**Background**

A co-operative of beet and vegetable growers wants to stop spraying whole fields to reach scattered weeds. It needs a solar-powered, driverless weeding robot that finds single weeds and sprays only those. Members will share the machines and repair them in ordinary farm workshops. Twelve are wanted each year. This is a premium product: field reliability matters more than price.

The maker is a small farm-machinery builder with general cutting, forming, machining, joining and finishing, and suppliers of castings, mouldings, gears, textiles and electronics.

**Goals**

- Treat a 2.0 m strip at 1.0 m/s, with ten weeds per square metre, in steps of 50 mm or less across the strip.
- Pass over crops 250 mm tall; spray from any height between 180 and 270 mm.
- Carry 120 litres of water. Leave under 5 litres of mixed spray at day's end.
- Run on 48 V for 3.5 hours at a 3 kW draw without sun. In sunshine, the sun should carry most of the load.
- Turn on the spot at the headland.

**Constraints**

- Existing wheelings have 2.0 m and 1.7 m tracks, centre to centre. Changing between them takes no tools.
- Slopes reach 10%. All wheels must stay loaded over ruts and bumps of 30 mm.
- At most 4.2 m long, 2.55 m wide (the road limit) and 1.5 m high, so that people see over it.
- At most 850 kg with full tanks.
- A tractor carries it between fields on an ISO 730 category 2 linkage: lower pins 28 mm and 825 mm apart, top pin 25.4 mm and 610 mm above them. Allow for 2 g on rough tracks.
- It works among people. Stop functions must reach performance level d, and it must not run down anyone in its path.
- It works in rain, dust, wind and strong sun at 35 °C.

**Design reasoning**

## What the field asks of each wheel

At 850 kg, each wheel carries 850 × 9.81 / 4 = 2.1 kN. A 10% slope plus a rolling resistance of 0.1 on soft soil needs 1.67 kN in all. On 550 mm tyres that is 115 Nm a wheel. A wheel that slides sideways at a grip of 0.8 takes 1.7 kN at the ground.

Carriage by tractor loads the frame hardest. With the weight at mid-length, 1.83 m from the lower pins, a 2 g bump puts 850 × 9.81 × 2 × 1.83 / 0.61 = 50 kN into the top link.

## A fixed row of nozzles

Ten weeds per square metre, 2 m and 1 m/s make 20 weeds a second. Two moving arms would each have to aim, stop and spray ten times a second. A fixed row only opens valves, so I use 52 nozzles 40 mm apart, each with its own 4 ms valve. They stand on four identical manifolds.

Four cameras look down 990 mm ahead of the nozzles, which gives the computer 0.99 s at full speed. A cloth hood shades them, with lamps inside, and shelters the spray from wind. Its ends are slit to let the crop through.

## Wheels that change track by turning round

Two driven wheels and two castors would be simpler, but each driven wheel would then need 229 Nm, and the track change would need sliding axles. Instead all four wheels drive and steer. Each tyre stands 75 mm to one side of its steering axis, and the axes are 1850 mm apart. Turning every leg by 180° changes the track from 2000 to 1700 mm.

A 750 W motor gives 2.4 Nm × 80 = 192 Nm, or about 175 Nm after losses. At 3000 rpm the tyre runs at 1.08 m/s.

Scrubbing a standing tyre round takes about 2.1 kN × 0.8 × 0.09 m = 150 Nm. A 1.27 Nm motor, a 50:1 worm and a 4:1 gear pair give 254 Nm before losses and about 155 Nm after. The worm holds the angle without a brake. Steering covers 330°, so a slip ring passes the drive's leads down the hollow kingpin.

Sliding sideways, the kingpin sees 1.67 × 0.713 + 2.1 × 0.075 = 1.35 kNm at its lower bearing. With 50 mm outside and a 30 mm bore that is 126 MPa, which suits 42CrMo4. The 100 × 60 × 3 mm steel leg sees 75 MPa at the knee.

## Springs without a beam across the crop

A pivoting axle would keep four wheels loaded, but its beam would cross either the crop or the battery bay. Two equal, parallel arms at each corner keep the kingpin upright and give ±50 mm. The spring has 10 mm wire, a 60 mm mean diameter and 9.5 coils, so about 48 N/mm. Squeezed by 42 mm and leaning, it carries 48 × 42 × 0.64 = 1.3 kN, the sprung part of a corner's load at 750 kg.

## A deep frame for the tractor

Near the hitch lugs, carriage bends the frame with 23 kNm. Two plain 60 × 60 × 3 mm rails would reach about 940 MPa. I therefore set an upper rail 330 mm above each lower one, with braces between. Each rail then carries 35 kN, or about 66 MPa with a 25 mm hole taken out of two walls. Beside the welds, though, 6063-T6 keeps a proof stress of only about 65 MPa.

The hitch is S355. Its top beam bolts to both upper rails with four M12 bolts a side, drawn to 50 kN. At a friction of 0.15 they hold 30 kN, against 25 kN asked. In the side lugs the most loaded bolt sees an estimated 8 kN, where friction holds only 7.5 kN. All 18 hitch bolts are therefore fitted: their 13 mm shanks fill holes reamed with the joint clamped. In shear, 8 kN is 60 MPa on the shank, and 47 MPa on the first 13 mm of the aluminium sleeve round it.

## A spray bar that gives way

Two self-locking actuators raise the bar on two guide rods. The bar trails on two arms and rests on its stops by weight. A skid tube ahead of the hoses lies 10 mm under the nozzles and meets stones first. An estimated 110 N swings the bar back and up, and a switch stops the robot.

## Sun, storage and heat

Rolling at 1 m/s on level soft soil takes about 830 W. One row of two 290 W modules cannot supply that. Four give 1160 W, two by two, and their 3.4 m frame fits the length limit; a third pair would pass 5 m. A shallow gable sheds rain.

Three removable 48 V, 75 Ah packs hold 10.8 kWh. Two sealed boxes carry the main electronics. Their heat passes through the floors into finned sinks with fans, so no outside air enters.

## Clean water until the last moment

Mixing in the tank could leave 120 litres to dispose of. The tank therefore holds clean water, about 138 litres to the brim. Four dosing pumps add concentrate to a small loop through the manifolds. All nozzles together draw 52 × 0.09 = 4.7 l/min, and the pump gives 5.

## Stopping for people

A safety lidar at each end scans 390 mm above the ground, over the crop. Ultrasonic sensors watch the wheel tracks and flanks. Under the nose hangs a bumper, with foam pads on the nose's lip above it. Two output channels each hold one contactor and one relay, so either channel cuts drives, lift, pumps and valves by contacts alone.

Each 4 Nm spring brake gives 320 Nm at its wheel. From 1 m/s the robot stops in about 91 mm on good grip, plus some 80 mm of reaction.

## Making twelve

Nothing here repays a casting die. Frames are sawn tube and laser-cut plate, welded, and the holes that must line up are drilled or reamed afterwards. Skins and boxes are folded 5052 sheet. Steering housings and gear cases, 48 of each a year, are milled from plate. Kingpins and hubs are turned, with ground bearing seats. The tank is rotationally moulded, since that mould is modest and the tank has no seams. Motors, reducers, bearings, dampers, wheels, valves and safety devices are bought.

## Leads, assembly and service

Looms follow the upper and lower rails and cross to each steering head in a slack loop. Spray hoses hang from the rear curtain rail, behind the bar's swing.

The welded chassis comes first, then the hitch, the arms and dampers, the finished steering heads, the wheels, lift and bar, tank and service tray, boxes, sensors, bumper, hood, roof, curtains, skins and batteries. Cans, filter and refill coupling stand behind a rear hatch. A solar module comes off with the centre strip in place.

## Check against the brief

- **Strip, speed, steps:** met. The outer nozzles are 2040 mm apart, at a 40 mm pitch and 1.0 m/s. Spraying only the weeds is missed: a 30° fan wets about 80 mm at the lowest setting and 2 × 270 × tan 15° = 145 mm from 270 mm up, so neighbouring plants get some spray. The nozzles need narrower tips, tried over the crop.
- **Ten weeds per square metre:** recognition to be tested; valves and pump keep up.
- **Crop of 250 mm:** missed. The raised skid clears 290 mm, but only 240 mm on full bump. Beside the wheels the drives hang as low as 195 mm. On the wide track only the middle 1280 mm is free of them. The drives reach 80 mm below the axle, so clearing 250 mm needs axles 330 mm up under load, on tyres of more than 660 mm, with longer legs and the lift reset to spray from 160 to 310 mm. The hood must be shorter, and its room for the bar's swing checked.
- **Spray height:** met, 150 to 300 mm on level ground. Emptying the tank raises the frame by about 15 mm.
- **Water:** met, 120 of about 138 litres. **Leftover mixture:** about 2 litres, an estimate to be tested.
- **3.5 hours:** missed as the packs age, and to be tested. New packs give 10.8 / 3 = 3.6 hours only if fully drained, and less as they age. All four motors at full power would draw more than 3 kW. A fourth pack is needed, and a place for it: the 10.5 kWh asked is then 73% of 14.4 kWh.
- **Running on sun:** missed at the 3 kW draw, of which 1160 W is 39% at best; to be tested on level soft soil. The growers must say which load they mean: most of 3 kW needs four modules of over 375 W.
- **Turning on the spot:** met; it needs 52°, and each leg turns at least 75° either way. Scrubbing takes 150 Nm of the steering's 155 Nm, which can peak at 400 Nm.
- **Tracks:** met, 2000 and 1700 mm, without tools.
- **Slope:** met, 115 of 175 Nm, or 138 Nm with the axles at 330 mm.
- **Ruts and bumps:** met on level ground, where about 35 mm is left with the tank empty. Not shown across a 10% slope, where the uphill wheels carry less and hang lower. That droop must be worked out from the measured centre of mass, and the arms given more if it falls short.
- **Size:** met, 3.75 × 2.46 × 1.30 m. The axles rise by 55 mm and the legs grow by about as much, which makes it some 1.41 m high.
- **Mass:** to be tested. The estimate of 630 + 120 = 750 kg may be tens of kilograms low, the fourth pack adds 20 kg, and the stronger rails, larger tyres and longer legs add more, so the first machine must be weighed.
- **Linkage:** pin sizes and spacing met; 2 g missed at 850 kg, since 66 MPa leaves the rails nothing in hand beside their welds. They need thicker walls near the hitch, with the sleeves checked under the bolts' 50 kN, and then a test. The top beam's bolts have a fifth in hand by friction alone. The most loaded bolt of each side lug sees an estimated 8 kN at 850 kg, or 7 kN at 750 kg, against a friction limit of 7.5 kN, and its fitted shank carries the load in shear.
- **People:** missed on wet soil and downhill, and to be tested and assessed for level d. The bumper has about 170 mm left after it trips, which the stop uses up, and wet soil or a downhill slope needs more. It doesn't reach down in front of the tyres, where only sensors guard. It must stand further ahead, within the 0.45 m that the length limit leaves, and reach down in the wheelings, with a stroke worked out from the grip measured on wet, falling ground and for the larger tyres, which lengthen the 91 mm stop to about 110 mm. At 3000 rpm those tyres would run at 1.3 m/s, so the safety controller holds the robot to 1 m/s. The bar is lifted before reversing: the safety controller cuts the drives if the robot reverses before both actuators report it up. Those reports, and the wheels' speeds and steering angles, come over CAN through the vehicle board, so the assessment must cover them all. At 0.25 m/s the stop takes about 26 mm, and tests must show that the nose's pads, 40 and 50 mm deep, give that much.
- **Weather and heat:** to be tested. The sinks should stay within 20 K of the air. The lift's motor drivers may run hot, and the boards rely on their sealed boxes. The drivers' heat must be worked out, and led to the sink if need be.
- **Price:** not costed.
- **Repair in farm workshops:** not shown. A wheel comes off with four bolts and a steering head with two pins and three plugs, but setting the head's bearings must be tried with a member's own tools.

The model below doesn't yet have the higher axles with all that follows from them, the fourth pack, the stronger rails, the narrower spray tips or the bumper with more stroke and a reach down into the wheelings. All five hold up its release.

design.py (build123d, millimetres) builds the pieces and their assembly, and ends with product, the parts list, where each made piece names the folder of its shop programs. Its other words: bodies: what moves as one, the first standing still; joins: how the copies of a body hold; joints: a tree, each at 0 in the pose drawn; stops: copies that meet at the end of a range; loops: pins that close a linkage; couples: gears, screws, belts and cables; rolls: how it runs on the floor; springs: their two ends; cables: drawn only; order: each copy with the way it comes from, and how far; show: about six seconds of the product at work; along: threaded on before the wire is fixed; bends: pressed aside as the other moves; carries: the load of its use; yearly: how many are made in a year; spec: the ratings, loads, sizes and flows of such a product; drives: what moves each axis; tools: tool points with their payload. Part 1 of 6:

FILE: design.py
"""Solar spot-spraying field robot: four sprung, steered and driven wheels under a gabled solar roof.

The nose points to -x. Wheel module pieces stand on the kingpin's axis at their height above the floor,
hub pieces along the axle from the kingpin outward, and roof pieces on the ridge with z = 0 at the modules' glass.
"""
import math
from collections import namedtuple

from build123d import *


Tube = namedtuple("Tube", "w h wall length start end r", defaults=(0, 0, 2))  # a sawn length; start and end are its bevels
Motor = namedtuple("Motor", "flange pilot circle hole shaft reach length socket")
Bearing = namedtuple("Bearing", "bore outside width cup")


def sin(angle):
    return math.sin(math.radians(angle))


def cos(angle):
    return math.cos(math.radians(angle))


def tan(angle):
    return math.tan(math.radians(angle))


def both(*values):
    return sorted(side * value for value in values for side in (-1, 1))


def grid(xs, ys):
    return [(x, y) for x in xs for y in ys]


def ring(circle, count, start=0, at=(0, 0)):
    return [(at[0] + circle / 2 * cos(start + 360 * k / count), at[1] + circle / 2 * sin(start + 360 * k / count)) for k in range(count)]


def row(count, pitch):
    return [(k - (count - 1) / 2) * pitch for k in range(count)]


# ---------------------------------------------------------------- fasteners
PITCH = {3: 0.5, 4: 0.7, 5: 0.8, 6: 1, 8: 1.25, 10: 1.5, 12: 1.75, 16: 2}
CLEAR = {3: 3.4, 4: 4.5, 5: 5.5, 6: 6.6, 8: 9, 10: 11, 12: 13.5}
FLATS = {4: 7, 5: 8, 6: 10, 8: 13, 12: 18, 16: 24}
LOCK_NUT = {4: (3.2, 5), 5: (4.7, 6.2), 6: (5.2, 7), 8: (6.8, 9.2), 12: (10.8, 14.9), 16: (14.8, 19.1)}  # height of the thread, and overall
PILOT = 3.8  # for the 4.8 tapping screws
SINK = 2.24  # ISO 10642 head over thread diameter
RIVET_NUT, NUT_SINK = {5: (7, 12, 5.5), 6: (9, 14, 6.5), 8: (11, 16.5, 8)}, 1.5  # hole, length and thread; depth of the flush head
CLINCH_NUT = {4: (5.4, 7.9), 5: (6.4, 8.7)}  # shank and body
WASHER_M12 = (13, 24, 2.5)  # ISO 7089: bore, outside and thickness
FIT_BOLT = (13, 76)  # the hitch's M12x100 fitted bolts: reamed hole, and length of the ground shank
ACCESS = {5: 10, 8: 14}  # lets a cap screw's head through a tube's first wall
RING_TIGHT, RING_FREE, CUP_TIGHT = 0.02, 0.02, 0.03  # bearing seats: m5 at the shoulder, g6 at the nut, N7 in the housing

# ---------------------------------------------------------------- roof
RIDGE_Z, ROOF_PITCH = 1218, 2.5
MODULE_L, MODULE_W, MODULE_T = 1660, 990, 35
MODULE_X, MODULE_Y = 5, 100  # inner corner of each module
JUNCTION_X = -550  # from the module's middle
EAVE_Y = MODULE_Y + MODULE_W + 2
GABLE_X = MODULE_X + MODULE_L + 2
SKIN = 2  # sheet of the nose, tail, fairings and strip
STRIP_W, STRIP_LIP, STRIP_Z = 196, 14, 1221
STRIP_SCREWS = grid(both(135, 1465), both(30))
ANTENNA_X, BEACON_X, PUCK_X = (-1200, 1170), -270, (-135, 100)
ANTENNA_STUD, PUCK_STUD = 16, 12  # hollow studs of 1 mm pitch
ANTENNA_SCREWS, BEACON_CLIP = ring(96, 4, 10), -125  # the covers' sunk screws; the way that the clip of the beacon's band points
CLAMP_L, CLAMP_W, CLAMP_T, CLAMP_HOLE = 45, 32, 5, 8
EAVE_CLAMP_X, GABLE_CLAMP_Y = both(145, 1525), 590
EAVE_SCREW_X, GABLE_SCREW_Y = both(230, 950, 1610), (390, 1025)
RAFTER_X, RIDGE_CLAMP_Y = both(140, 1470), 92
SPINE = Tube(80, 80, 3, 2 * GABLE_X)
SPINE_PORT_X, SPINE_PORT, SPINE_GROMMET = -575, 40, 30  # cable outlet and its bore
RAFTER_SIZE, EDGE_W, EDGE_H = 40, 25, 80
RAFTER_DROP, EDGE_DROP = MODULE_T + RAFTER_SIZE / 2, SKIN + EDGE_H / 2
RAFTER_START = SPINE.w / 2 / cos(ROOF_PITCH) + RAFTER_DROP * tan(ROOF_PITCH)
RAFTER = Tube(RAFTER_SIZE, RAFTER_SIZE, 3, EAVE_Y - RAFTER_START, -ROOF_PITCH)
EAVE_RAIL = Tube(EDGE_W, EDGE_H, 3, 2 * (GABLE_X + EDGE_W))
GABLE_START = EDGE_DROP * tan(ROOF_PITCH)
GABLE_RAIL = Tube(EDGE_W, EDGE_H, 3, EAVE_Y - GABLE_START, -ROOF_PITCH)

# ---------------------------------------------------------------- nose, tail and fairings: fold lines (x, y) in plan, and depths below them
NOSE_CORNER, NOSE_PEAK, NOSE_POCKET = (-1733, EAVE_Y - 2), (-1826, 322), (-1715, 200)
NOSE_LIP = (100, 46)  # at the corner and at the peak
NOSE_PAD, NOSE_PAD_PAST, NOSE_PAD_MITRE = 50, 22, 46  # the lip's face is a pressure-sensitive foam pad: its depth, its run past the corner and its inner end
NOSE_PAD_STUDS, CONSOLE_PAD_STUDS, NOSE_PAD_LEAD, PAD_DROP, PAD_PORT = row(3, 300), both(150), -240, 22, 9
CONSOLE_PAD, CONSOLE_LIP = (680, 30, 40), 38  # the dark strip under the control panel: length, height and depth; the lip that carries it
CONSOLE_SLOPE, CONSOLE_H = 52, 150
STOP_HOLE = 22.3  # IEC 60947-5-1 panel hole
STOP_AT, KEY_AT, KEY_HOLE = (-68, -62), (5, -66), 12.2
KEYPAD_AT, KEYPAD_W, KEYPAD_H = (56, -82), 64, 100
KEYPAD_STUDS, KEYPAD_PORT = grid([0], both(38)), 14
PILOT_LAMPS, PILOT_HOLE = grid((32, 57, 82), [-20]), 8.2
FRONT_FOLD = [(NOSE_CORNER[0], 1109), (-1388, 1188), (72, 1146), (103, 1124)]
FRONT_TIP_DEPTH, FRONT_DEPTH, FRONT_LEVEL_X, FRONT_END_DEPTH = 150, 545, -600, (180, 115)
REAR_FOLD = [(109, 1124), (590, 1124), (945, 1195), (1312, 1197), (1756, 1108)]
REAR_DEPTH, REAR_ARCH_DEPTH, REAR_TIP_DEPTH = 120, 228, 45
REAR_STEP, REAR_RISE = (100, 200), 150  # where the wall steps down to the arch, and how far the arch runs past the corner
TAIL_CORNER, TAIL_PEAK, TAIL_POCKET = (1756, EAVE_Y - 2), (1800, 370), (1696, 190)

# ---------------------------------------------------------------- chassis
AXLE_X = (-1230, 1105)
RAIL, RAIL_Y, LOWER_Z, UPPER_Z = 60, 370, 730, 1060
RAIL_FRONT, UPPER_FRONT, RAIL_REAR = -1460, -1500, 1760
DECK_Z, BELLY_Z = LOWER_Z + RAIL / 2, LOWER_Z - RAIL / 2
FLANK_Y, TRUSS_H = RAIL_Y + RAIL / 2, UPPER_Z - LOWER_Z - RAIL
LOWER_RAIL = Tube(RAIL, RAIL, 3, RAIL_REAR - RAIL_FRONT)
UPPER_RAIL = Tube(RAIL, RAIL, 3, RAIL_REAR - UPPER_FRONT)
POST = Tube(RAIL, RAIL, 3, TRUSS_H)
END_TUBE = Tube(RAIL, RAIL, 3, 2 * RAIL_Y - RAIL)
CROSS_TUBE = Tube(40, 40, 4, END_TUBE.length)
CROSS_TAPS = row(3, 222)
BRACE_SLOPE = 32
BRACE = Tube(40, 40, 2, TRUSS_H / sin(BRACE_SLOPE), BRACE_SLOPE - 90, BRACE_SLOPE - 90)
BRACE_FEET = [(-1130, 1), (-170, -1), (-75, 1), (525, 1), (1645, -1)]  # x on the lower rail and the way it leans
FOOT_H = RIDGE_Z - (MODULE_T + RAFTER_SIZE) / cos(ROOF_PITCH) - RAIL_Y * tan(ROOF_PITCH) - UPPER_Z - RAIL / 2
FOOT_THREAD, CLAMP_SPACER = 20, (12, 2)  # depth of the M8 thread; tube and wall
ROOF_FOOT = Tube(RAFTER_SIZE, RAFTER_SIZE, 0, FOOT_H, 0, ROOF_PITCH, 0)
BULKHEAD_T, BULKHEAD_EDGE = 8, 28
BULKHEAD_WINDOW, SIDE_WINDOWS = (0, 868, 600, 195, 30), [(y, 895, 100, 210, 30) for y in both(478)]  # middle, size and corners
BAY_WINDOW, BAY_BANDS = (0, DECK_Z + 144, 620, 288, 6), (680, 1095)  # the batteries reach through the front pair, which is deeper between the rails
OUTRIGGER_T, OUTRIGGER_Y, OUTRIGGER_Z = 5, 540, (752, 1040)
HITCH_X, HITCH_Z, HITCH_MAST, HITCH_SPAN = 1830, 450, 610, 825  # ISO 730 category 2
HITCH_PIN, HITCH_THREAD, TOP_PIN, TOP_GAP = 28, 24, 25.4, 52  # ISO 730 category 2
LUG_T, LUG_R, LUG_BOLT_X, TOP_BOLT_X = 10, 45, (1430, 1490, 1550, 1610, 1670), (1430, 1510, 1565, 1620)
DOUBLER_TOP, BACKING_EDGE = 640, 22
TOP_PLATE_T, TOP_PLATE_EDGE = 8, 8  # the edge stands round the beam for its fillet weld
HITCH_SHIM = 3  # picked from 1 to 5 thick for each side of the welded chassis
TOP_BEAM = Tube(100, RAIL, 4, END_TUBE.length - 2 * (TOP_PLATE_T + HITCH_SHIM), r=8)
TOP_BEAM_X = RAIL_REAR - TOP_PLATE_EDGE - TOP_BEAM.w / 2

# ---------------------------------------------------------------- suspension
KINGPIN_Y, WHEEL_OFFSET, AXLE_Z = 925, 75, 275  # tracks of 2000 and 1700
ARM_L, ARM_SWING = 260, 11
PIVOT_Y, PIVOT_Z = -95, (723, 853)  # outer pins, from the kingpin
INNER_Y = PIVOT_Y - ARM_L
DAMPER_TOP = (-335, 1055)
PIN, PIN_PLAY, PIN_THREAD, PIN_TAIL, PIN_HEAD = 20, 0.04, 16, 30, (30, 5)
PIN_SHORT, PIN_BOSS = 3, (35, 8)  # each shank ends inside its stack, so that the nut clamps it with 40 kN; tube and wall between the bulkheads
SLEEVE, SLEEVE_L, SLEEVE_FLANGE = 25, 16, (35, 2)  # the bushes run on steel sleeves, which the pins clamp
ARM_BUSH, PIVOT_BUSH = (SLEEVE, 28, 11.5, 35), (PIN, 23, 11.5, 30)  # bore, outside, length and flange
BUSH_FLANGE = 1.5
SHIM = (PIN, 28, 1)  # DIN 988, picked from 0.1 to 2 thick for each welded fork, so that 0.2 of end play is left
CARRIER_W = 110  # over the steering housing, and over each pair of bulkheads
FORK_W = CARRIER_W - 2 * BULKHEAD_T
LINK_T, LINK_R, LINK_H = 12, 20, 50
LINK_X = CARRIER_W / 2 + SHIM[2] + SLEEVE_FLANGE[1] + BUSH_FLANGE + 0.1
ARM_TUBE = Tube(120, 40, 3, 2 * LINK_X, r=6)
PIVOT_GRIP, DAMPER_GRIP = CARRIER_W + 2 * (SHIM[2] + SLEEVE_L) - PIN_SHORT, CARRIER_W - PIN_SHORT
EYE_W, EYE_R, TOP_EYE_R = 25, 17, 20
FOOT_BUSH, TOP_BUSH = (PIN, 23, EYE_W), (SLEEVE, 28, EYE_W)  # bore, outside and length in the damper's two eyes
DAMPER_SLEEVE_L = FORK_W - 2 * SHIM[2]
SPACER_L = (DAMPER_SLEEVE_L - EYE_W) / 2 - 0.2
SPRING_OD, SPRING_WIRE, SPRING_COILS, SPRING_FREE = 70, 10, 9.5, 220
SPRING_SEAT, CAP_DROP, CAP_T = 92, 44, 6  # along the damper from its lower and its upper eye
DAMPER_D, DAMPER_BARREL, DAMPER_ROD = 40, 200, 16
BUMP_SQUEEZE = 18  # the rubber takes the last half of the bump stroke, and is squeezed by a third


def damper_span(swing):
    return INNER_Y + ARM_L * cos(swing) - DAMPER_TOP[0], DAMPER_TOP[1] - PIVOT_Z[1] - ARM_L * sin(swing)


def damper_length(swing):
    return math.hypot(*damper_span(swing))


def damper_lean(swing):
    return math.degrees(math.atan2(*damper_span(swing)))


DAMPER_L = damper_length(0)
DAMPER_BUMP, DAMPER_DROOP = DAMPER_L - damper_length(ARM_SWING), damper_length(-ARM_SWING) - DAMPER_L
SPRING_FITTED = DAMPER_L - CAP_DROP - SPRING_SEAT

# ---------------------------------------------------------------- steering head
KING_BEARING, KING_SEAL = Bearing(50, 80, 20, 15.5), (60, 80, 8)  # 32010
KING_BORE, KING_FLANGE, KING_CIRCLE, KING_SPIGOT = 30, 104, 80, 50
PAD_Z, KING_FLANGE_T = 687, 14
HOUSING_Z, HOUSING_BORE, HOUSING_SPIGOT, SPIGOT_H, CASE_BORE = (703, 873), 74, 90, 4, 90.05
HOUSING_SLOT = (26, -72, 830)  # width, end and floor of the damper's slot
CONE_Z = (713, 875)  # backs of the inner rings
CASE_SCREWS, CASE_THREAD, LID_THREAD = grid(both(42), both(42)), (8, 16), (5, 12)
GEAR_MODULE, GEAR_TEETH, PINION_TEETH, BACKLASH = 2, 80, 20, 0.12
PINION_X = GEAR_MODULE * (GEAR_TEETH + PINION_TEETH) / 2
GEAR_Z, GEAR_HUB, GEAR_TOP = (891, 913), 62, 915
PINION_Z, PINION_HUB, PINION_TOP, PINION_BORE = (889, 915), 34, 929, 20
KING_KEY, PINION_KEY, HUB_KEY = (14, 9, 36, 5.5), (6, 6, 30, 3.5), (10, 8, 50, 5)  # DIN 6885: width, height, length, depth
KING_NUT, HUB_NUT, NUT_PITCH, RELIEF = (50, 70, 11), (40, 58, 9), 1.5, 2.4  # KM10 and KM8
STOP_PIN, STOP_PIN_L, STOP_TIGHT, STOP_CIRCLE = 12, 30, 0.03, 128
STOP_LUG, GEAR_HOLE, GEAR_HOLE_CIRCLE = (16, 9, 54), 30, 108  # the lug's width, height and tip radius
CASE_R, CASE_NOSE_R, CASE_WALL, CASE_FLOOR, LID_Z, LID_T = 95, 70, 10, 8, 932, 8
LID_TOP = LID_Z + LID_T
LID_SCREWS = [*ring(2 * CASE_R - CASE_WALL, 4, 90)[:3], (PINION_X + CASE_NOSE_R - CASE_WALL / 2, 0)]
LID_DOWELS = [*ring(2 * CASE_R - CASE_WALL, 1, 160), *ring(2 * CASE_NOSE_R - CASE_WALL, 1, -20, (PINION_X, 0))]  # they set the gears' centres and carry the tooth force
LID_DOWEL, LID_DOWEL_L, LID_DOWEL_DEPTH = 6, 20, 12
LID_SLOT = (7, 6.03)  # length and width, for the dowel far from the pinion; its ends are filled with flange sealant
ENCODER_BORE, ENCODER_SCREWS, KING_TOP = 45, ring(80, 3, 90), 962
SLIP_RING, SLIP_SHAFT, SLIP_SCREW, SLIP_SOCKET = (56, 78), 20, (0, -62), (40, 50)  # diameter and height; its lead's socket, out and up
WORM_PILOT, WORM_CIRCLE, WORM_CENTRES, WORM_H, WORM_FACE, WORM_RATIO = 70, 85, 50, 84, 76, 50
WORM_HALF, WORM_THREAD = 54, (8, 16)
STEER_MOTOR = Motor(60, 50, 70, 5, 14, 27, 105, 60)  # 400 W servo flange
STEER_RANGE = (-75, 255)
GUARD_X, GUARD_Y, GUARD_Z, GUARD_W, GUARD_FACET = 92, 205, 675, 232, (55, 48)
GUARD_SCREWS = grid(both(40), [97])

# ---------------------------------------------------------------- leg, hub and wheel: sizes along the axle count from the kingpin
TYRE_D, TYRE_W, LUG_H, LUGS, LUG_W, LUG_ANGLE = 550, 145, 18, 24, 24, 40  # 5.00-12
RIM_D, RIM_W, RIM_FLANGE, RIM_T, RIM_FACE = 305, 102, 15, 4, 100
WHEEL_BOLTS, WHEEL_PILOT = ring(100, 4, 45), 60  # 4 x 100 wheel fixing
WHEEL_PITCH, WHEEL_BOSS, WHEEL_SEAT, WHEEL_BOLT_L = 1.5, 9, 21, 24  # M12 x 1.5 in raised 60 degree seats: their height and mouth
PLATE_W, PLATE_T, PLATE_TOP = -20, 15, 465  # leg plate's outer face
LEG_W, LEG_D, LEG_FOOT, LEG_REACH, PAD_T = 100, 60, 360, 55, 12
LEG_Y, LEG_Z = PLATE_W - PLATE_T - LEG_D / 2, PAD_Z - PAD_T - LEG_D / 2  # the knee
LEG_TUBE = Tube(LEG_W, LEG_D, 3, LEG_Z - LEG_FOOT - LEG_D / 2, -45, -45, 6)
LEG_ARM = Tube(LEG_W, LEG_D, 3, LEG_REACH - LEG_Y, -45, 0, 6)
HUB_BEARING, HUB_SEAL = Bearing(40, 68, 19, 14.5), (50, 72, 8)  # 32008
HUB_CONE_W, HUB_NOSE_W, HUB_FLANGE, HUB_FLANGE_T = (-9, 75), 85, 124, 12
HUB_STUB, HUB_END_W, HUB_KEY_W = 32, -84, -56
DRIVE_FLANGE, DRIVE_SPIGOT, DRIVE_SCREWS, DRIVE_RATIO = 150, 90, ring(132, 6), 80
REDUCER_W, REDUCER_L = PLATE_W - PLATE_T, 100
DRIVE_MOTOR = Motor(80, 70, 90, 6, 19, 32, 92, 78)  # 750 W servo flange
BRAKE_L = 36

# ---------------------------------------------------------------- hood and curtains
HOOD_X, HOOD_L, HOOD_W, HOOP_Z, HEM_Z = -55, 1660, 2444, 395, 160
HOOP, HOOP_WALL, HOOP_R, CLOTH = 20, 2, 80, 1
CURTAIN_L, CURTAIN_KNEE, CURTAIN_KNEE_R = 1616, (1120, 460), 70
CURTAIN_TOP_SCREWS, HOOP_SIDE_SCREWS = row(5, 380), sorted(row(5, 270) + both(HOOD_L / 2 - HOOP_R - HOOP))
KNEE_SCREWS, KNEE_SCREW_Z = row(7, 260), 515
HOOP_PAD, HOOP_PAD_Y, HOOP_PAD_STUDS, HOOP_PAD_STUD_L = (460, 25, 15), 820, both(180), 30  # a safety edge where each tyre sweeps past the hoop
HOOP_END_SCREWS, APRON_RETURN = (530, 1095), 1060
CURTAIN_RAIL = Tube(HOOP, 40, 2, 2220)
CURTAIN_RAIL_X = [HOOD_X + x for x in both((HOOD_L - HOOP) / 2)]
HANGER, HANGER_Y = Tube(HOOP, HOOP, 2, BELLY_Z - CURTAIN_RAIL.h - HOOP_Z - HOOP / 2), 900
END_TOP_SCREWS, END_SLITS, BATTEN = row(5, 535), row(9, 220), (20, 2)
STAY_Y, STAY_LEG = 1085, 18  # the fairing bracket's foot on the curtain rail, and its level leg
STAY_SCREWS, STAY_RISE = [235 + x for x in both(10)], -17  # through the front fairing: ahead of that rail, and from its top
GUSSET_Y, GUSSET_TOP = 1100, 620
DRAIN_Z = 605  # the tank's hose passes the rear lidar mast here

# ---------------------------------------------------------------- spray bar and lift
LIFT_X, BAR_X, NOZZLE_Z, NOZZLE_RANGE = 430, 530, 200, (150, 300)
NOZZLE_PITCH, NOZZLES, MANIFOLDS, NOZZLE_L = 40, 13, 4, 21
NOZZLE_Y, MANIFOLD_Y = row(NOZZLES, NOZZLE_PITCH), row(MANIFOLDS, NOZZLES * NOZZLE_PITCH)
BAR_Z = NOZZLE_Z + NOZZLE_L
BAR_BEAM = Tube(40, 100, 3, 2100)
MANIFOLD_W, MANIFOLD_H, MANIFOLD_L, GALLERY, GALLERY_Z = 40, 34, NOZZLES * NOZZLE_PITCH - 1, 10, 20
MANIFOLD_SCREWS, HOSE_PORTS = grid(both(3.5 * NOZZLE_PITCH), [9]), grid(both(5.5 * NOZZLE_PITCH), [GALLERY_Z])
VALVE_THREAD, VALVE_SEAT, VALVE_H, VALVE_SOCKET, NOZZLE_THREAD, HOSE_THREAD = 12, 6, 42, 10, 10, 12
PORT_DEPTH = {"valve": 9, "nozzle": 7, "hose": 11, "plug": 9}
VALVE_BOARD, BOARD_T, VALVE_BOARD_HOLES = (124, 66), 1.6, grid(both(40), both(28))
VALVE_PLUGS = [(-53, 0), *grid(both(16), [25])]  # the board's sockets: supply and CAN, then the loom's two
VALVE_BOX, VALVE_BOX_WALL, VALVE_POST, VALVE_SEAL_T, VALVE_LID_T = (160, 90, 34), 3, 10, 1, 3
VALVE_BOX_Y = both(170, MANIFOLD_Y[-1])  # the inner pair swings up between the lower rails
VALVE_LID_SCREWS, VALVE_BOX_EARS, VALVE_GLAND = grid(both(74), both(39)), grid(both(88), [-20]), (100, 18, 20)  # the glands' mouths
ROD, ROD_THREAD, GUIDE_BUSH = 25, (12, 24), (25, 28, 21.5, 35)
GUIDE_L, GUIDE_T, GUIDE_BOLTS, GUIDE_THREAD = 130, 40, grid(both(50), both(20)), (8, 18)
GUIDE_Y, LIFT_GUIDE_Z, LIFT_ROD_L = FLANK_Y + GUIDE_T / 2, DECK_Z + GUIDE_L / 2 + 10, 490
ACTUATOR_SHUT, ACTUATOR_EYE, CLEVIS_RISE, CLEVIS_T, CLEVIS_L = 290, 28, 22, 3, 30
YOKE, YOKE_Z, CHEEK_T = Tube(40, 40, 4, 920), 460, 10
ACTUATOR_Z = YOKE_Z + YOKE.h / 2 + CLEVIS_RISE + ACTUATOR_SHUT + NOZZLE_RANGE[1] - NOZZLE_Z  # the upper pins
BAR_PIVOT, BAR_SWING = (320, YOKE_Z), 60  # the bar trails from the yoke; a snag swings it back and up
BAR_ARM_W, BAR_TAIL, BAR_STOP_R, BAR_SENSED_R = 40, 125, 80, 110
SKID, SKID_X, SKID_Z, SKID_PLATE_T = Tube(40, 30, 3, BAR_BEAM.length), BAR_X - 160, NOZZLE_Z + 5, 5  # it leads the hoses, and lies 10 under the nozzles

# ---------------------------------------------------------------- bumper and sensors
BUMPER, BUMPER_WALL = 30, 3
BUMPER_BARS = [(-1630, 730), (-1550, 590)]  # the upper leads the chassis by 185, and the lower the lidar by 188
BUMPER_HALF, BUMPER_WING, BUMPER_SWEEP, BUMPER_R = 520, 595, 20, 150  # the wings rise over the tyres, to their outer edge
BUMPER_PIVOT, BUMPER_SWING = (-1420, UPPER_Z), 29  # it hangs on two arms, and its upper bar swings back 182
BUMPER_ARM_T, BUMPER_ARM_W, BUMPER_ARM_Y, BUMPER_EYE = 12, 44, FLANK_Y + BUSH_FLANGE + 0.1, 27
BUMPER_TAIL, BUMPER_TAIL_DROP = 126, 5  # each arm's level tail, and its lower edge under the pivot
BUMPER_KNEE = (BUMPER_BARS[0][0] + 25, BUMPER_BARS[0][1])
BUMPER_LEAN = math.degrees(math.atan2(BUMPER_PIVOT[0] - BUMPER_KNEE[0], BUMPER_PIVOT[1] - BUMPER_KNEE[1]))
JOURNAL_L, JOURNAL_HEAD, JOURNAL_BORE = 15, (30, 4), 12.5
COLLAR, COLLAR_L, COLLAR_GROOVE, HOOK_Y = 20, 34, (15, 4), FLANK_Y + 29  # the collars stop the arms and take the springs' hooks
SWITCH_THREAD, SWITCH_TAIL = 12, 20  # each switch sees its arm across 1.6, and loses it after 12 of the stroke


def polar(centre, out, angle, left=0):
    return centre[0] + out * cos(angle) - left * sin(angle), centre[1] + out * sin(angle) + left * cos(angle)


BUMPER_STOPS = [polar(BUMPER_PIVOT, 65, 0, -BUMPER_TAIL_DROP - COLLAR / 2),  # under the tail, and behind the swung arm
                polar(BUMPER_PIVOT, UPPER_Z - LOWER_Z, BUMPER_SWING - BUMPER_LEAN - 90, (BUMPER_ARM_W + COLLAR) / 2)]
BUMPER_SENSED, BUMPER_HOOKS = polar(BUMPER_PIVOT, 100, 0, 2 - BUMPER_TAIL_DROP), [BUMPER_STOPS[1], polar(BUMPER_PIVOT, 112, 0, 12)]
BUMPER_SPRING = (22, 3, 70, 244, math.dist(*BUMPER_HOOKS) - COLLAR)  # outside, wire, coils, free and fitted
COCK_TUBE_X, COCK_REACH, COCK_DROP, COCK_V = 1380, 35, 110, 70
SONAR_THREAD, SONAR_NOSE, SONAR_TAIL, SENSOR_SCREWS, SENSOR_PORT = 18, 8, 40, both(20), 16
TRACK_TILT, TRACK_LEAF, TRACK_SCREWS = 30, 44, both(16)  # a sensor under each gable rail looks down its wheel's track
FLANK_SONAR, FLANK_PLATE_W = (32, 592), 30  # one at each end of a curtain rail looks sideways: from the rail's middle, and up
ROW_CAMERA_Y, ROW_CAMERA_TAB = -165, (70, 66)
LIDAR, LIDAR_Z, MAST_T, MAST_LAP = (100, 80, 100), 460, 8, 50  # one at each end scans 390 above the ground, just over the crop
CAMERA_X, CAMERA_BEAM = -500, Tube(60, 40, 2, 1900)
LAMP_Y, CAMERA_SCREWS = both(120, 650), both(20)  # the cameras stand in line with the manifolds

# ---------------------------------------------------------------- batteries, tanks and boxes
TRAY_T = 3
BATTERY, BATTERY_PITCH, BATTERY_TOE = (240, 190, 270), 200, (60, 4, 20)  # toe: width, thickness, height
BATTERY_TUBE_X, BATTERY_Y = RAIL_FRONT + CROSS_TUBE.w / 2, row(3, BATTERY_PITCH)
BATTERY_X, THUMB_SCREW_L = BATTERY_TUBE_X + 20 + BATTERY[0] / 2, 25
BATTERY_LUG, BATTERY_LUG_Y, BATTERY_SOCKET = (10, 16, 8), 80, (-24, -55, 220)
BAY_HALF, BAY_H, DIVIDER_T = 304, BATTERY[2] + BATTERY_LUG[2] + 1, 5
MAIN_SWITCH, MAIN_SWITCH_AT = (110, 100, 84), (-52, 0)
TANK, TANK_X, TANK_WALL, TANK_R = (680, 630, 350), -10, 5, 40
TANK_RIB, TANK_RIB_Y, TANK_MOUTH = (44, 12), CROSS_TAPS, 100
TANK_INLET, TANK_OVERFLOW, TANK_CAP_AT, TANK_GAUGE = (-140, 300), (-50, 111), (250, -122), (60, -125)  # cap and gauge lie beside the spine, under one module
SUMP_X, SUMP, SUMP_END, SUMP_FLAT, TANK_TUBE_X = 250, (100, 560, 50), 20, 70, 170  # a trough across the floor, and its depth at the ends
OVERFLOW_PORT, OVERFLOW_TAIL, OVERFLOW_RISE, OVERFLOW_REACH = 36, (32, 28), 28, 55  # an elbow in the middle of the top, 53 over the working level
TANK_PORT, HOSE_TAIL, STRAP_W, STRAP_T, STRAP_X = 22, (13, 9), 30, 1, 362
OUTLET_DROP, OUTLET_REACH = 20, 40  # an elbow under the sump keeps its hose above the swung spray bar
SERVICE_X, SERVICE_TRAY = 1475, (560, 660, 30)
SERVICE_TUBES = (-240, RAIL_REAR - RAIL / 2 - SERVICE_X)
CAN, CAN_X, CAN_Y, CAN_NECK, CAN_NECK_X = (180, 90, 160), 135, [120 + y for y in row(4, 98)], 44, 55
RACK = (204, 400, 35)
DOSING_X, PUMP_AT, VESSEL_AT, FILTER_AT, REGULATOR_AT, METER_AT = -10, (-165, -200), (-165, 20), (200, -130), (-165, 200), (-35, -125)
METER, COCK, COCK_TAIL = (50, 70, 45), (50, 60, 50), 48
UNIT_EAR = 8  # from a bought unit's side to its two screws
DOSING_PUMP, PUMP, VESSEL, FILTER, REGULATOR = (56, 56, 70), (100, 200, 100), (96, 96, 200), (60, 60, 150), (50, 50, 90)
BOX, BOX_X, BOX_FEET, BOX_LIP, BUFFER_H, BUFFER_STUD = (350, 560, 140), (-970, -565), grid(both(140), CROSS_TAPS[::2]), 18, 20, 20
BOX_Z = DECK_Z + BUFFER_H
LID_SCREW_OUT, GASKET_T, LID_SPACER = 13, 5, (5.3, 10, 3.5)  # the spacers stop the foam at 70% of its thickness
LID_RIM, LID_PLAY, LID_PITCH = 14, 1, 130
BOX_SCREWS = [*grid(both(BOX[0] / 2 + LID_SCREW_OUT), row(5, LID_PITCH)), *grid(row(3, LID_PITCH), both(BOX[1] / 2 + LID_SCREW_OUT))]
ENTRY_X, ENTRY_Z, ENTRY_SCREWS = row(11, 26), (78, 102), both(154)
POWER_UNITS = {  # size and places on the box's floor
    "Motor controller": ((100, 110, 40), grid(both(103), both(132))),
    "Solar charger": ((80, 120, 40), grid([0], both(190))),
    "Fuse block": ((90, 90, 38), [(0, -50)]),
    "Drive fuse block": ((90, 60, 38), [(0, 62)]),
    "Precharge relay": ((32, 36, 40), [(-104, -238)]),
    "Precharge resistor": ((32, 36, 26), [(-104, 238)]),
    "Contactor": ((58, 80, 66), grid((-141, -79), [0])),
    "Stop relay": ((36, 36, 40), grid([-66], both(238))),
    "Fuse box": ((48, 36, 40), grid([66], both(238))),
    "Converter 24 V": ((56, 110, 36), [(82, 0)]),
    "Converter 12 V": ((46, 100, 32), [(140, 0)]),
}
COMPUTER_UNITS = {  # size and places on the box's floor
    "Vision computer": ((230, 150, 50), [(0, -110)]),
    "RTK receiver": ((100, 56, 30), [(-55, 18)]),
    "Modem": ((90, 56, 30), [(55, 18)]),
    "Inertial unit": ((36, 36, 20), [(140, 18)]),
    "Safety controller": ((200, 40, 45), [(0, 236)]),
}
SINKS = {"Power heat sink": (540, 0, both(135)), "Computer heat sink": (230, -115, [-115])}  # length, middle and fans, under each box's floor
SINK_W, SINK_BASE, FIN, FIN_RIB, FINS = 224, 12, (2, 35), 9, 21
FAN, FAN_T, FAN_PITCH = 120, 25, 105
VEHICLE_BOARD, VEHICLE_BOARD_AT, VEHICLE_BOARD_HOLES, STANDOFF_H = (200, 110), (0, 135), grid(row(3, 94), both(49)), 12
BOARD_PLUGS = {  # the vehicle board's sockets
    **dict(zip(("link", "console", "pilot lamps", "guards", "level", "pressure"), grid(row(6, 32), [-36]))),
    **dict(zip(("supply", "pump", "left lamps", "right lamps", "dosing", "beacon", "left actuator", "right actuator"), grid(row(9, 20), [36]))),
}
PANEL_Z, PANEL_W, PANEL_SCREWS = DECK_Z + TRUSS_H / 2, 960, grid(both(RAIL_Y), both(100))
HATCH_W, HATCH_H, HINGE_Y, FILLER_Y, REAR_STOP_Y = 660, 220, both(120), -240, 445
HATCH_OPEN = 100
HINGE_SCREWS, FILLER_DEPTH, FILLER_SCREWS, FILLER_BORE = grid(both(12), both(13)), 56, both(30), 30

# ================================================================ features that many pieces share; each works inside a BuildPart
UPWARD, DOWNWARD = (Align.CENTER, Align.CENTER, Align.MIN), (Align.CENTER, Align.CENTER, Align.MAX)
CUT = Mode.SUBTRACT


def top(z):
    return Plane.XY.offset(z)


def facing(normal, offset=0):
    """An upright face (y is up) or an underside, seen from outside."""
    x_dir = {"+X": (0, 1, 0), "-X": (0, -1, 0), "+Y": (-1, 0, 0), "-Y": (1, 0, 0), "-Z": (1, 0, 0)}[normal]
    axis = Vector(*(float(normal[1] == name) for name in "XYZ"))
    return Plane(axis * offset, x_dir, axis * (1 if normal[0] == "+" else -1))


def spots_on(face, spots):
    return [face.location * Pos(*spot) for spot in spots]


def prism(face, outline, depth, radius=0, mode=Mode.ADD):
    with BuildSketch(face) as sketch:
        Polygon(*outline, align=None)
        if radius:
            fillet(sketch.vertices(), radius)
    extrude(sketch.sketch, amount=depth, dir=face.z_dir, mode=mode)


def rectangle(width, height, at=(0, 0)):
    return [(at[0] + x * width / 2, at[1] + y * height / 2) for x, y in ((-1, -1), (1, -1), (1, 1), (-1, 1))]


def block(size, at=(0, 0, 0), radius=0, mode=Mode.ADD):
    prism(top(at[2]), rectangle(size[0], size[1], at), size[2], radius, mode)


def boss(face, spots, d, height):
    with Locations(*spots_on(face, spots)):
        Cylinder(d / 2, height, align=UPWARD)


def drill(face, spots, d, depth):
    with Locations(*spots_on(face, spots)):
        Cylinder(d / 2, depth, align=DOWNWARD, mode=CUT)


def tap(face, spots, d, depth):
    """Blind threads, with the tap drill three pitches deeper."""
    drill(face, spots, d, depth)
    drill(face, spots, round(d - PITCH[d] + 0.01, 1), depth + 3 * PITCH[d])


def countersink(face, spots, d, depth):
    with Locations(*spots_on(face, spots)):
        CounterSinkHole(CLEAR[d] / 2, SINK * d / 2, depth, 90)


def nut_holes(face, spots, d, wall):
    """Countersunk holes for flush rivet nuts."""
    with Locations(*spots_on(face, spots)):
        CounterSinkHole(RIVET_NUT[d][0] / 2, RIVET_NUT[d][0] / 2 + NUT_SINK, wall, 90)


def screw_through(face, spots, d, tube):
    """Holes for cap screws that go in through one wall of a tube and bear on the other."""
    drill(face, spots, ACCESS[d], tube.wall)
    drill(face, spots, CLEAR[d], tube.h)


def turn(profile, mode=Mode.ADD, at=Plane.XY):
    """Revolves a half section of (radius, z) points."""
    with BuildSketch(Plane(at.origin, at.x_dir, -at.y_dir)) as section:
        Polygon(*profile, align=None)
    revolve(section.sketch, Axis(at.origin, at.z_dir), mode=mode)


def steps(*lands):
    """A stepped outline from (diameter, from, to)."""
    return [(d / 2, z) for d, *ends in lands for z in ends]


def broken(profile, size, *corners):
    """The half section with a chamfer at each of the named corners."""
    out = []
    for k, point in enumerate(profile):
        if point not in corners:
            out.append(point)
            continue
        for other in (profile[k - 1], profile[(k + 1) % len(profile)]):
            share = size / math.dist(point, other)
            out.append(tuple(a + (b - a) * share for a, b in zip(point, other)))
    return out


def saw(tube):
    """A length of square stock along +x from the origin."""
    spare = tube.h * 2
    with BuildSketch(Plane.YZ.offset(-spare)) as section:
        RectangleRounded(tube.w, tube.h, tube.r) if tube.r else Rectangle(tube.w, tube.h)
        if tube.wall:
            w, h, r = tube.w - 2 * tube.wall, tube.h - 2 * tube.wall, tube.r - tube.wall
            RectangleRounded(w, h, r, mode=CUT) if r > 0 else Rectangle(w, h, mode=CUT)
    extrude(section.sketch, amount=tube.length + 2 * spare)
    split(bisect_by=Plane((0, 0, 0), z_dir=(cos(tube.start), 0, -sin(tube.start))), keep=Keep.TOP)
    split(bisect_by=Plane((tube.length, 0, 0), z_dir=(cos(tube.end), 0, -sin(tube.end))), keep=Keep.BOTTOM)


def folded(face, a, b, angle, t, r=None):
    """The bend's axis and the flange's outer face, for a fold on the edge a-b; the sheet lies under face, to the right of a-b."""
    r = r or t
    start = face.from_local_coords(a)
    along = (face.from_local_coords(b) - start).normalized()
    axis = Axis(start + face.z_dir * (-r - t if angle > 0 else r), along * (-1 if angle > 0 else 1))
    return axis, Plane(axis.position + (start - axis.position).rotate(Axis((0, 0, 0), axis.direction), abs(angle)), along,
                       face.z_dir.rotate(Axis((0, 0, 0), axis.direction), abs(angle)))


def fold(face, a, b, angle, flange, t, r=None):
    """An edge flange: a depth, or the corners (along, out) of its free edge. A positive angle folds away from the outside."""
    axis, outer = folded(face, a, b, angle, t, r)
    length = math.dist(a, b)
    ends = [face.from_local_coords((*point, z)) for point, z in ((a, 0), (b, 0), (b, -t), (a, -t))]
    revolve(Face(Wire.make_polygon(ends)), axis, abs(angle))
    free = flange if isinstance(flange, list) else [(0, flange), (length, flange)]
    prism(outer, [(0, 0), *free, (length, 0)], -t)
    return outer


def inset(a, b, gap=0.5):
    """The edge a-b, a little short at both ends so that neighbouring flanges clear each other."""
    share = gap / math.dist(a, b)
    return [tuple(p + (q - p) * s for p, q in zip(a, b)) for s in (share, 1 - share)]


def trough(size, t):
    """A floor on z = 0 and two walls; a flat side is welded across each open end."""
    length, width, height = size
    band(facing("+X"), [(-width / 2, height), (-width / 2, 0, t), (width / 2, 0, t), (width / 2, height)], t, length - 2 * t)


def trough_side(size, t):
    with BuildPart() as side:
        with BuildSketch() as outline:
            Rectangle(*size[1:], align=(Align.CENTER, Align.MIN))
            fillet(outline.vertices().group_by(Axis.Y)[0], 2 * t)
        extrude(amount=t)
    return side.part


def limb(start, end, width):
    """A bar with round ends, in the sketch that is open."""
    with Locations(((start[0] + end[0]) / 2, (start[1] + end[1]) / 2)):
        SlotCenterToCenter(math.dist(start, end), width, math.degrees(math.atan2(end[1] - start[1], end[0] - start[0])))


def band(face, path, t, width):
    """A strip of thickness t to the left of a path of (x, y, bend radius) corners on face, width wide across it."""
    def side(shift):
        points, radii = [], []
        for k, (x, y, *r) in enumerate(path):
            before, here, after = (Vector(*path[min(max(i, 0), len(path) - 1)][:2]) for i in (k - 1, k, k + 1))
            ways = [way.normalized() for way in (here - before, after - here) if way.length]
            normals = [Vector(-way.Y, way.X) for way in ways]
            points.append(here + (normals[0] + normals[-1]) * (shift / (1 + normals[0].dot(normals[-1]))))
            radii += [r[0] + (t - shift if ways[0].cross(ways[1]).Z > 0 else shift)] if r else []
        return points, radii

    with BuildSketch(face) as section:
        with BuildLine():
            for points, radii in (side(0), side(t)):
                FilletPolyline(*points, radius=radii)
            for end in (0, -1):
                Line(side(0)[0][end], side(t)[0][end])
        make_face()
    extrude(section.sketch, amount=width / 2, both=True)


def bent_tube(path, radius, size, wall):
    """Square tube along a path in the XY plane."""
    with BuildLine() as line:
        FilletPolyline(*path, radius=radius)
    with BuildSketch(Plane(path[0], (0, 0, 1), Vector(path[1]) - Vector(path[0]))) as section:
        RectangleRounded(size, size, wall)
        Rectangle(size - 2 * wall, size - 2 * wall, mode=CUT)
    sweep(section.sketch, line.wire())


def involute_teeth(teeth, z0, z1):
    """Trims a turned blank to 20 degree teeth, the first on +x."""
    pitch_r = GEAR_MODULE * teeth / 2
    base_r, root_r, tip_r = pitch_r * cos(20), pitch_r - 1.25 * GEAR_MODULE, pitch_r + GEAR_MODULE + 0.2

    def flank(r, side):
        roll = math.acos(min(base_r / r, 1))
        half = (math.pi * GEAR_MODULE / 2 - BACKLASH) / (2 * pitch_r) + tan(20) - math.radians(20) - math.tan(roll) + roll
        angle = side * (math.pi / teeth - half)
        return r * math.cos(angle), r * math.sin(angle)

    start = max(base_r, root_r + 0.3)
    with BuildSketch() as gap:
        with BuildLine():
            for side in (-1, 1):
                Line(flank(root_r, side), flank(start, side))
                ThreePointArc(flank(start, side), flank((start + tip_r) / 2, side), flank(tip_r, side))
            Line(flank(root_r, -1), flank(root_r, 1))
            Line(flank(tip_r, -1), flank(tip_r, 1))
        make_face()
    with BuildSketch(top(z0)) as gaps:
        with PolarLocations(0, teeth, 180 / teeth):
            add(gap.sketch)
    extrude(gaps.sketch, amount=z1 - z0, dir=(0, 0, 1), mode=CUT)


def keyway(bore, key, z0, z1, mode=CUT):
    """The room that a parallel key takes in a hub, on +x."""
    width, height, _, depth = key
    reach = bore / 2 + height - depth + (0.3 if mode == CUT else 0)
    block((reach, width, z1 - z0), (reach / 2, 0, z0), mode=mode)


def key_seat(shaft, key, z):
    width, _, length, depth = key
    with BuildSketch(facing("+X", shaft / 2 - depth)) as seat:
        with Locations((0, z)):
            SlotOverall(length, width, rotation=90)
    extrude(seat.sketch, amount=depth, mode=CUT)


def hexagon(across, z0, z1, mode=Mode.ADD):
    with BuildSketch(top(z0)) as flats:
        RegularPolygon(across / 2, 6, major_radius=False)
    extrude(flats.sketch, amount=z1 - z0, mode=mode)


# ================================================================ skin
SLOPE = Plane(Rot(-ROOF_PITCH, 0, 0))  # the right half of the roof, from the ridge
PLUMB = 90 - ROOF_PITCH  # the fold that lets a fairing hang upright
RIDGE_FLAT = 2 * SKIN * tan(ROOF_PITCH)
GABLE_HOLES = [(GABLE_SCREW_Y, CLEAR[5]), ([GABLE_CLAMP_Y], CLEAR[6])]

def gable_top(way, corner, peak, pocket):
    """The right half of the nose's or tail's top, with its half of the crease along the ridge."""
    prism(SLOPE, [(way * GABLE_X, RIDGE_FLAT), (way * GABLE_X, corner[1]), corner, peak, pocket, (pocket[0], RIDGE_FLAT)], -SKIN)
    ends = [SLOPE.from_local_coords((x, RIDGE_FLAT, z)) for x, z in ((way * GABLE_X, 0), (pocket[0], 0), (pocket[0], -SKIN), (way * GABLE_X, -SKIN))]
    revolve(Face(Wire.make_polygon(ends)), Axis(SLOPE.from_local_coords((0, RIDGE_FLAT, -2 * SKIN)), (1, 0, 0)), ROOF_PITCH)
    for ys, d in GABLE_HOLES:
        drill(SLOPE, grid([way * (GABLE_X + EDGE_W / 2)], ys), d, SKIN)


NOSE_RUN = math.dist(NOSE_PEAK, NOSE_CORNER) - 1
NOSE_FACE = folded(SLOPE, *inset(NOSE_PEAK, NOSE_CORNER), 90, SKIN)[1] * Pos(NOSE_RUN / 2, PAD_DROP)  # the right lip, at the middle of its pad's studs


def pad_holes(face, studs, port):
    drill(face, grid(studs, [0]), CLEAR[4], SKIN)
    drill(face, [(port, 0)], PAD_PORT, SKIN)


def pad_studs(studs, port):
    boss(facing("-Z"), grid(studs, [0]), 4, 10)
    boss(facing("-Z"), [(port, 0)], PAD_PORT - 2, 10)


def make_nose():
    with BuildPart() as nose:
        gable_top(-1, NOSE_CORNER, NOSE_PEAK, NOSE_POCKET)
        fold(SLOPE, *inset(NOSE_PEAK, NOSE_CORNER), 90, [(0, NOSE_LIP[1]), (NOSE_RUN, NOSE_LIP[0])], SKIN)
        pad_holes(Plane(NOSE_FACE), NOSE_PAD_STUDS, NOSE_PAD_LEAD)
        mirror(about=Plane.XZ)
    return nose.part


def make_nose_pad_right():
    """Flush with the nose's top, and as deep as its lip; the inner end continues the recess."""
    start, end, crown = -NOSE_RUN / 2, NOSE_RUN / 2 + NOSE_PAD_PAST, -PAD_DROP - 2 * SKIN
    with BuildPart() as pad:
        prism(Plane.XY, [(start, crown), (end, crown), (end, NOSE_LIP[0] - PAD_DROP), (start, NOSE_LIP[1] - PAD_DROP)], NOSE_PAD)
        prism(facing("-Y", NOSE_LIP[0]), [(start, 0), (start + NOSE_PAD_MITRE, NOSE_PAD), (start, NOSE_PAD)], 2 * NOSE_LIP[0], mode=CUT)
        fillet(pad.edges().group_by(Axis.Z)[-1], 4)
        pad_studs(NOSE_PAD_STUDS, NOSE_PAD_LEAD)
    return pad.part


def make_nose_pad_left():
    with BuildPart() as pad:
        add(make_nose_pad_right())
        mirror(about=Plane.YZ, mode=Mode.REPLACE)
    return pad.part


CONSOLE_TOP = SLOPE.from_local_coords((*NOSE_POCKET, -SKIN - 0.2))
CONSOLE = Plane((CONSOLE_TOP.X, 0, CONSOLE_TOP.Z), (0, -1, 0), (-sin(CONSOLE_SLOPE), 0, cos(CONSOLE_SLOPE)))
CONSOLE_EDGE = ((0, -CONSOLE_H), (4 - CONSOLE_TOP.Y, -CONSOLE_H))
CONSOLE_FACE = folded(Plane.XY, *CONSOLE_EDGE, 90 - CONSOLE_SLOPE, SKIN)[1] * Pos(0, PAD_DROP)


def make_console():
    """The sloping control panel and the two cheeks of its recess."""
    peak = CONSOLE.to_local_coords(SLOPE.from_local_coords((NOSE_PEAK[0] + 1, NOSE_PEAK[1], -SKIN - 0.2)))
    half, chin = CONSOLE_TOP.Y, Vector(22 - NOSE_PEAK[1], peak.Y - 22, 0)
    angle = math.degrees(math.atan2(peak.Z, -peak.X - half))
    out, low = math.hypot(peak.Z, -peak.X - half), (-chin.X - half) / cos(angle)
    with BuildPart() as console:
        prism(Plane.XY, [(0, -CONSOLE_H), (-half, -CONSOLE_H), (-half, 0), (0, half * tan(ROOF_PITCH) / sin(CONSOLE_SLOPE))], -SKIN)
        fold(Plane.XY, (-half, -CONSOLE_H), (-half, -1), -angle, [(CONSOLE_H + chin.Y, low), (CONSOLE_H + peak.Y - 1, out - 2)], SKIN)
        fold(Plane.XY, *CONSOLE_EDGE, 90 - CONSOLE_SLOPE, CONSOLE_LIP, SKIN)
        mirror(about=Plane.YZ)
        pad_holes(Plane(CONSOLE_FACE), CONSOLE_PAD_STUDS, 0)
        drill(Plane.XY, [STOP_AT], STOP_HOLE, SKIN)
        drill(Plane.XY, [KEY_AT], KEY_HOLE, SKIN)
        drill(Plane.XY, PILOT_LAMPS, PILOT_HOLE, SKIN)
        drill(Plane.XY, [KEYPAD_AT], KEYPAD_PORT, SKIN)
        drill(Plane.XY, [(KEYPAD_AT[0] + x, KEYPAD_AT[1] + y) for x, y in KEYPAD_STUDS], CLEAR[4], SKIN)
    return console.part


def make_console_pad():
    with BuildPart() as pad:
        block(CONSOLE_PAD)
        fillet(pad.edges().group_by(Axis.Z)[-1], 10)
        pad_studs(CONSOLE_PAD_STUDS, 0)
    return pad.part


def make_tail():
    with BuildPart() as tail:
        gable_top(1, TAIL_CORNER, TAIL_PEAK, TAIL_POCKET)
        fold(SLOPE, *inset(TAIL_CORNER, TAIL_PEAK, 1), 90, REAR_TIP_DEPTH, SKIN)
        fold(SLOPE, *inset(TAIL_PEAK, TAIL_POCKET, 1), 90, REAR_TIP_DEPTH, SKIN)
        mirror(about=Plane.XZ)
    return tail.part


def fairing_top(line):
    """The flat top between the eave and the fold line, with its screw holes."""
    prism(Plane.XY, [(line[0][0], EAVE_Y), *line, (line[-1][0], EAVE_Y)], -SKIN)
    for xs, d in ((EAVE_SCREW_X, CLEAR[5]), (EAVE_CLAMP_X, CLEAR[6])):
        drill(Plane.XY, [(x, EAVE_Y + EDGE_W / 2) for x in xs if line[0][0] < x < line[-1][0]], d, SKIN)
    return [inset(a, b) for a, b in zip(line, line[1:])]


FRONT_WALL = folded(Plane.XY, *inset(*FRONT_FOLD[1:3]), PLUMB, SKIN)[1]
STAY_WALL = Plane(Pos(0, 0, RIDGE_Z) * SLOPE.location * FRONT_WALL.location)
STAY_REACH = -STAY_WALL.to_local_coords(Vector(CURTAIN_RAIL_X[0], STAY_Y, BELLY_Z + STAY_RISE)).Z - SKIN
STAY_LEAN = math.degrees(math.atan2(-STAY_WALL.z_dir.X, STAY_WALL.z_dir.Y))


def stay_place(side):
    return Pos(CURTAIN_RAIL_X[0], side * STAY_Y, BELLY_Z) * Rot(0, 0, side * STAY_LEAN + 90 - 90 * side) * Pos(0, STAY_REACH)


def make_front_fairing_right():
    with BuildPart() as fairing:
        corner, flank, end = fairing_top(FRONT_FOLD)
        fold(Plane.XY, *corner, PLUMB, [(0, FRONT_TIP_DEPTH), (math.dist(*corner) + 4, FRONT_DEPTH)], SKIN)
        fold(Plane.XY, *flank, PLUMB, [(0, FRONT_DEPTH), (FRONT_LEVEL_X - flank[0][0], FRONT_DEPTH), (math.dist(*flank), FRONT_END_DEPTH[0])], SKIN)
        fold(Plane.XY, *end, PLUMB, [(-3, FRONT_END_DEPTH[0]), (math.dist(*end), FRONT_END_DEPTH[1])], SKIN)
        drill(FRONT_WALL, [tuple(STAY_WALL.to_local_coords((stay_place(1) * Pos(-x, 0, STAY_RISE)).position))[:2] for x in STAY_SCREWS], CLEAR[5], SKIN)
    return fairing.part


def make_front_fairing_left():
    with BuildPart() as fairing:
        add(make_front_fairing_right())
        mirror(about=Plane.XZ, mode=Mode.REPLACE)
    return fairing.part


def make_rear_fairing_right():
    """The wall ahead of the wheel arch is folded from the arch's wall; its upper edge is welded to the top and drawn open."""
    waist, flare = (math.dist(a, b) for a, b in zip(REAR_FOLD, REAR_FOLD[1:3]))
    turns = [math.degrees(math.atan2(b[1] - a[1], b[0] - a[0])) for a, b in zip(REAR_FOLD, REAR_FOLD[1:])]
    rise = SKIN - 0.8 + (REAR_FOLD[2][1] - REAR_FOLD[1][1]) * sin(ROOF_PITCH)
    with BuildPart() as fairing:
        *_, arch, corner = fairing_top(REAR_FOLD)
        prism(Plane.XY, [*REAR_FOLD[:3], (REAR_FOLD[2][0] - 12, REAR_FOLD[2][1] - 0.4), *[(x, y + 1.6) for x, y in REAR_FOLD[1::-1]]], -SKIN)
        wall = fold(Plane.XY, *arch, PLUMB, REAR_ARCH_DEPTH, SKIN)
        fold(Plane.XY, *corner, PLUMB, [(-1, REAR_ARCH_DEPTH), (REAR_RISE, REAR_ARCH_DEPTH), (math.dist(*corner), REAR_TIP_DEPTH)], SKIN)
        wall = fold(wall, (0, 1), (0, REAR_ARCH_DEPTH), turns[1] - turns[2], [
            (-1, 4), (-1 - rise, flare), (REAR_DEPTH, flare), (REAR_DEPTH, flare - REAR_STEP[0]), (REAR_ARCH_DEPTH - 20, flare - REAR_STEP[1])], SKIN)
        fold(wall, (-1 - rise, flare), (REAR_DEPTH, flare), turns[0] - turns[1], waist - 1, SKIN)
    return fairing.part


def make_rear_fairing_left():
    with BuildPart() as fairing:
        add(make_rear_fairing_right())
        mirror(about=Plane.XZ, mode=Mode.REPLACE)
    return fairing.part


def make_fairing_bracket():
    """An angle along the front fairing's lower edge, whose foot lies on the curtain rail; drilled at both ends, it serves either side."""
    half, toe = STAY_SCREWS[1] + 12, -STAY_REACH - 12
    edge = [(half, -2 * TRAY_T), (half, -STAY_LEG), (2 * HOOP, -STAY_LEG), (HOOP / 2, -STAY_REACH / 2), (HOOP / 2, toe)]
    with BuildPart() as bracket:
        prism(top(TRAY_T), [*edge, *[(-x, y) for x, y in edge[::-1]]], -TRAY_T)
        fold(top(TRAY_T), (-half, -2 * TRAY_T), (half, -2 * TRAY_T), 90, 9 - STAY_RISE, TRAY_T)
        drill(top(TRAY_T), [(0, -STAY_REACH)], CLEAR[5], TRAY_T)
        drill(facing("+Y"), grid(both(*STAY_SCREWS), [STAY_RISE]), CLINCH_NUT[5][0], TRAY_T)
    return bracket.part


def make_centre_strip():
    half, gaps = STRIP_W / 2 - 2 * SKIN, [x + side * (CLAMP_L / 2 + 2) for x in RAFTER_X for side in (-1, 1)]
    stops = [-GABLE_X + 2, *gaps, GABLE_X - 2]
    with BuildPart() as strip:
        prism(top(SKIN), [(stops[0], 0), (stops[0], half), (stops[-1], half), (stops[-1], 0)], -SKIN)
        for start, end in zip(stops[::2], stops[1::2]):  # the lips stop at each clamp
            fold(top(SKIN), (start, half), (end, half), 90, STRIP_LIP - 2 * SKIN, SKIN)
        for x in RAFTER_X:  # each clamp stands in a notch, so that its module comes off with the strip in place
            block((CLAMP_L + 4, CLAMP_W, SKIN), (x, RIDGE_CLAMP_Y - CLAMP_HOLE - 2 + CLAMP_W / 2, 0), 2, CUT)
        mirror(about=Plane.XZ)
        drill(top(SKIN), STRIP_SCREWS, CLEAR[5], SKIN)
        drill(top(SKIN), grid((*ANTENNA_X, BEACON_X), [0]), ANTENNA_STUD + 1, SKIN)
        drill(top(SKIN), grid(PUCK_X, [0]), PUCK_STUD + 1, SKIN)
    return strip.part


def make_module_clamp():
    with BuildPart() as clamp:
        block((CLAMP_L, CLAMP_W, CLAMP_T), (0, CLAMP_W / 2 - CLAMP_HOLE, 0), 3)
        countersink(top(CLAMP_T), [(0, 0)], 6, CLAMP_T)
    return clamp.part


def make_module_frame():
    with BuildPart() as frame:
        block((MODULE_L, MODULE_W, MODULE_T), (0, 0, -MODULE_T))
        block((MODULE_L - 20, MODULE_W - 20, MODULE_T), (0, 0, -MODULE_T), mode=CUT)
    return frame.part


def make_module_laminate():
    with BuildPart() as laminate:
        block((MODULE_L - 20, MODULE_W - 20, 4.5), (0, 0, -5))
        for y in row(5, 160):  # gaps between the strings of cells
            prism(facing("+X", -MODULE_L / 2), [(y - 5, -0.4), (y, -1.1), (y + 5, -0.4)], MODULE_L, mode=CUT)
        for x in row(9, 162):
            prism(facing("-Y", MODULE_W / 2), [(x - 3, -0.4), (x, -0.8), (x + 3, -0.4)], MODULE_W, mode=CUT)
        block((60, 100, 22), (JUNCTION_X, 0, -27), 4)  # junction box
    return laminate.part


def stud(d, length):
    """A hollow fixing stud, through which the lead leaves."""
    boss(facing("-Z"), [(0, 0)], d, length)
    drill(facing("-Z", -length), [(0, 0)], d - 6, length + 2)


def make_antenna_base():
    with BuildPart() as base:
        turn([(0, 0), (61, 0), (62.5, 2), (62.5, 33), *steps((123, 33, 34), (125, 34, 38)), (60.5, 40), (0, 40)])  # with the seam under its cover
        drill(top(40), ANTENNA_SCREWS, 10, 3)
        boss(top(37), ANTENNA_SCREWS, 8, 2.5)
        stud(ANTENNA_STUD, 12)
    return base.part


def make_antenna_dome():
    with BuildPart() as dome:
        boss(top(40), [(0, 0)], 60, 17)
        fillet(dome.edges().group_by(Axis.Z)[-1], 4)
    return dome.part


def make_beacon_base():
    with BuildPart() as base:
        turn([(0, 0), (72, 0), (72, 10), *steps((136, 13, 16), (142, 16, 26)), (0, 26)])  # foot, neck and the band that holds the lens
        with PolarLocations(71, 1, BEACON_CLIP), Locations((0, 0, 21)):
            Box(10, 14, 10)
        stud(ANTENNA_STUD, 12)
    return base.part


def make_beacon_lens():
    with BuildPart() as lens:
        turn([(0, 26), (64, 26), (61, 77), (0, 77)])
        fillet(lens.edges().group_by(Axis.Z)[-1], 10)
        turn([(0, 26), (60, 26), (55, 70), (0, 70)], CUT)
        turn([(0, 77), (46, 77), (44, 75), (0, 75)], CUT)
    return lens.part


def make_puck_antenna():
    with BuildPart() as puck:
        boss(Plane.XY, [(0, 0)], 42, 14)
        fillet(puck.edges().group_by(Axis.Z)[-1], 5)
        stud(PUCK_STUD, 12)
    return puck.part


def make_stop_body():
    with BuildPart() as body:
        turn([(0, -45), (9, -45), (9, -14), *steps((22, -14, 0), (29.5, 0, 11), (20, 11, 20)), (0, 20)])
    return body.part


def make_stop_head():
    with BuildPart() as head:
        boss(top(20), [(0, 0)], 40, 16)
        fillet(head.edges().group_by(Axis.Z)[-1], 8)
    return head.part


def make_panel_nut(thread, outside, height):
    with BuildPart() as nut:
        hexagon(outside, 0, height)
        drill(top(height), [(0, 0)], thread, height)
    return nut.part


def make_key_switch():
    with BuildPart() as switch:
        turn([(0, -24), *steps((12, -24, 0), (18, 0, 5)), (0, 5)])
        block((2, 8, 3), (0, 0, 2), mode=CUT)
    return switch.part
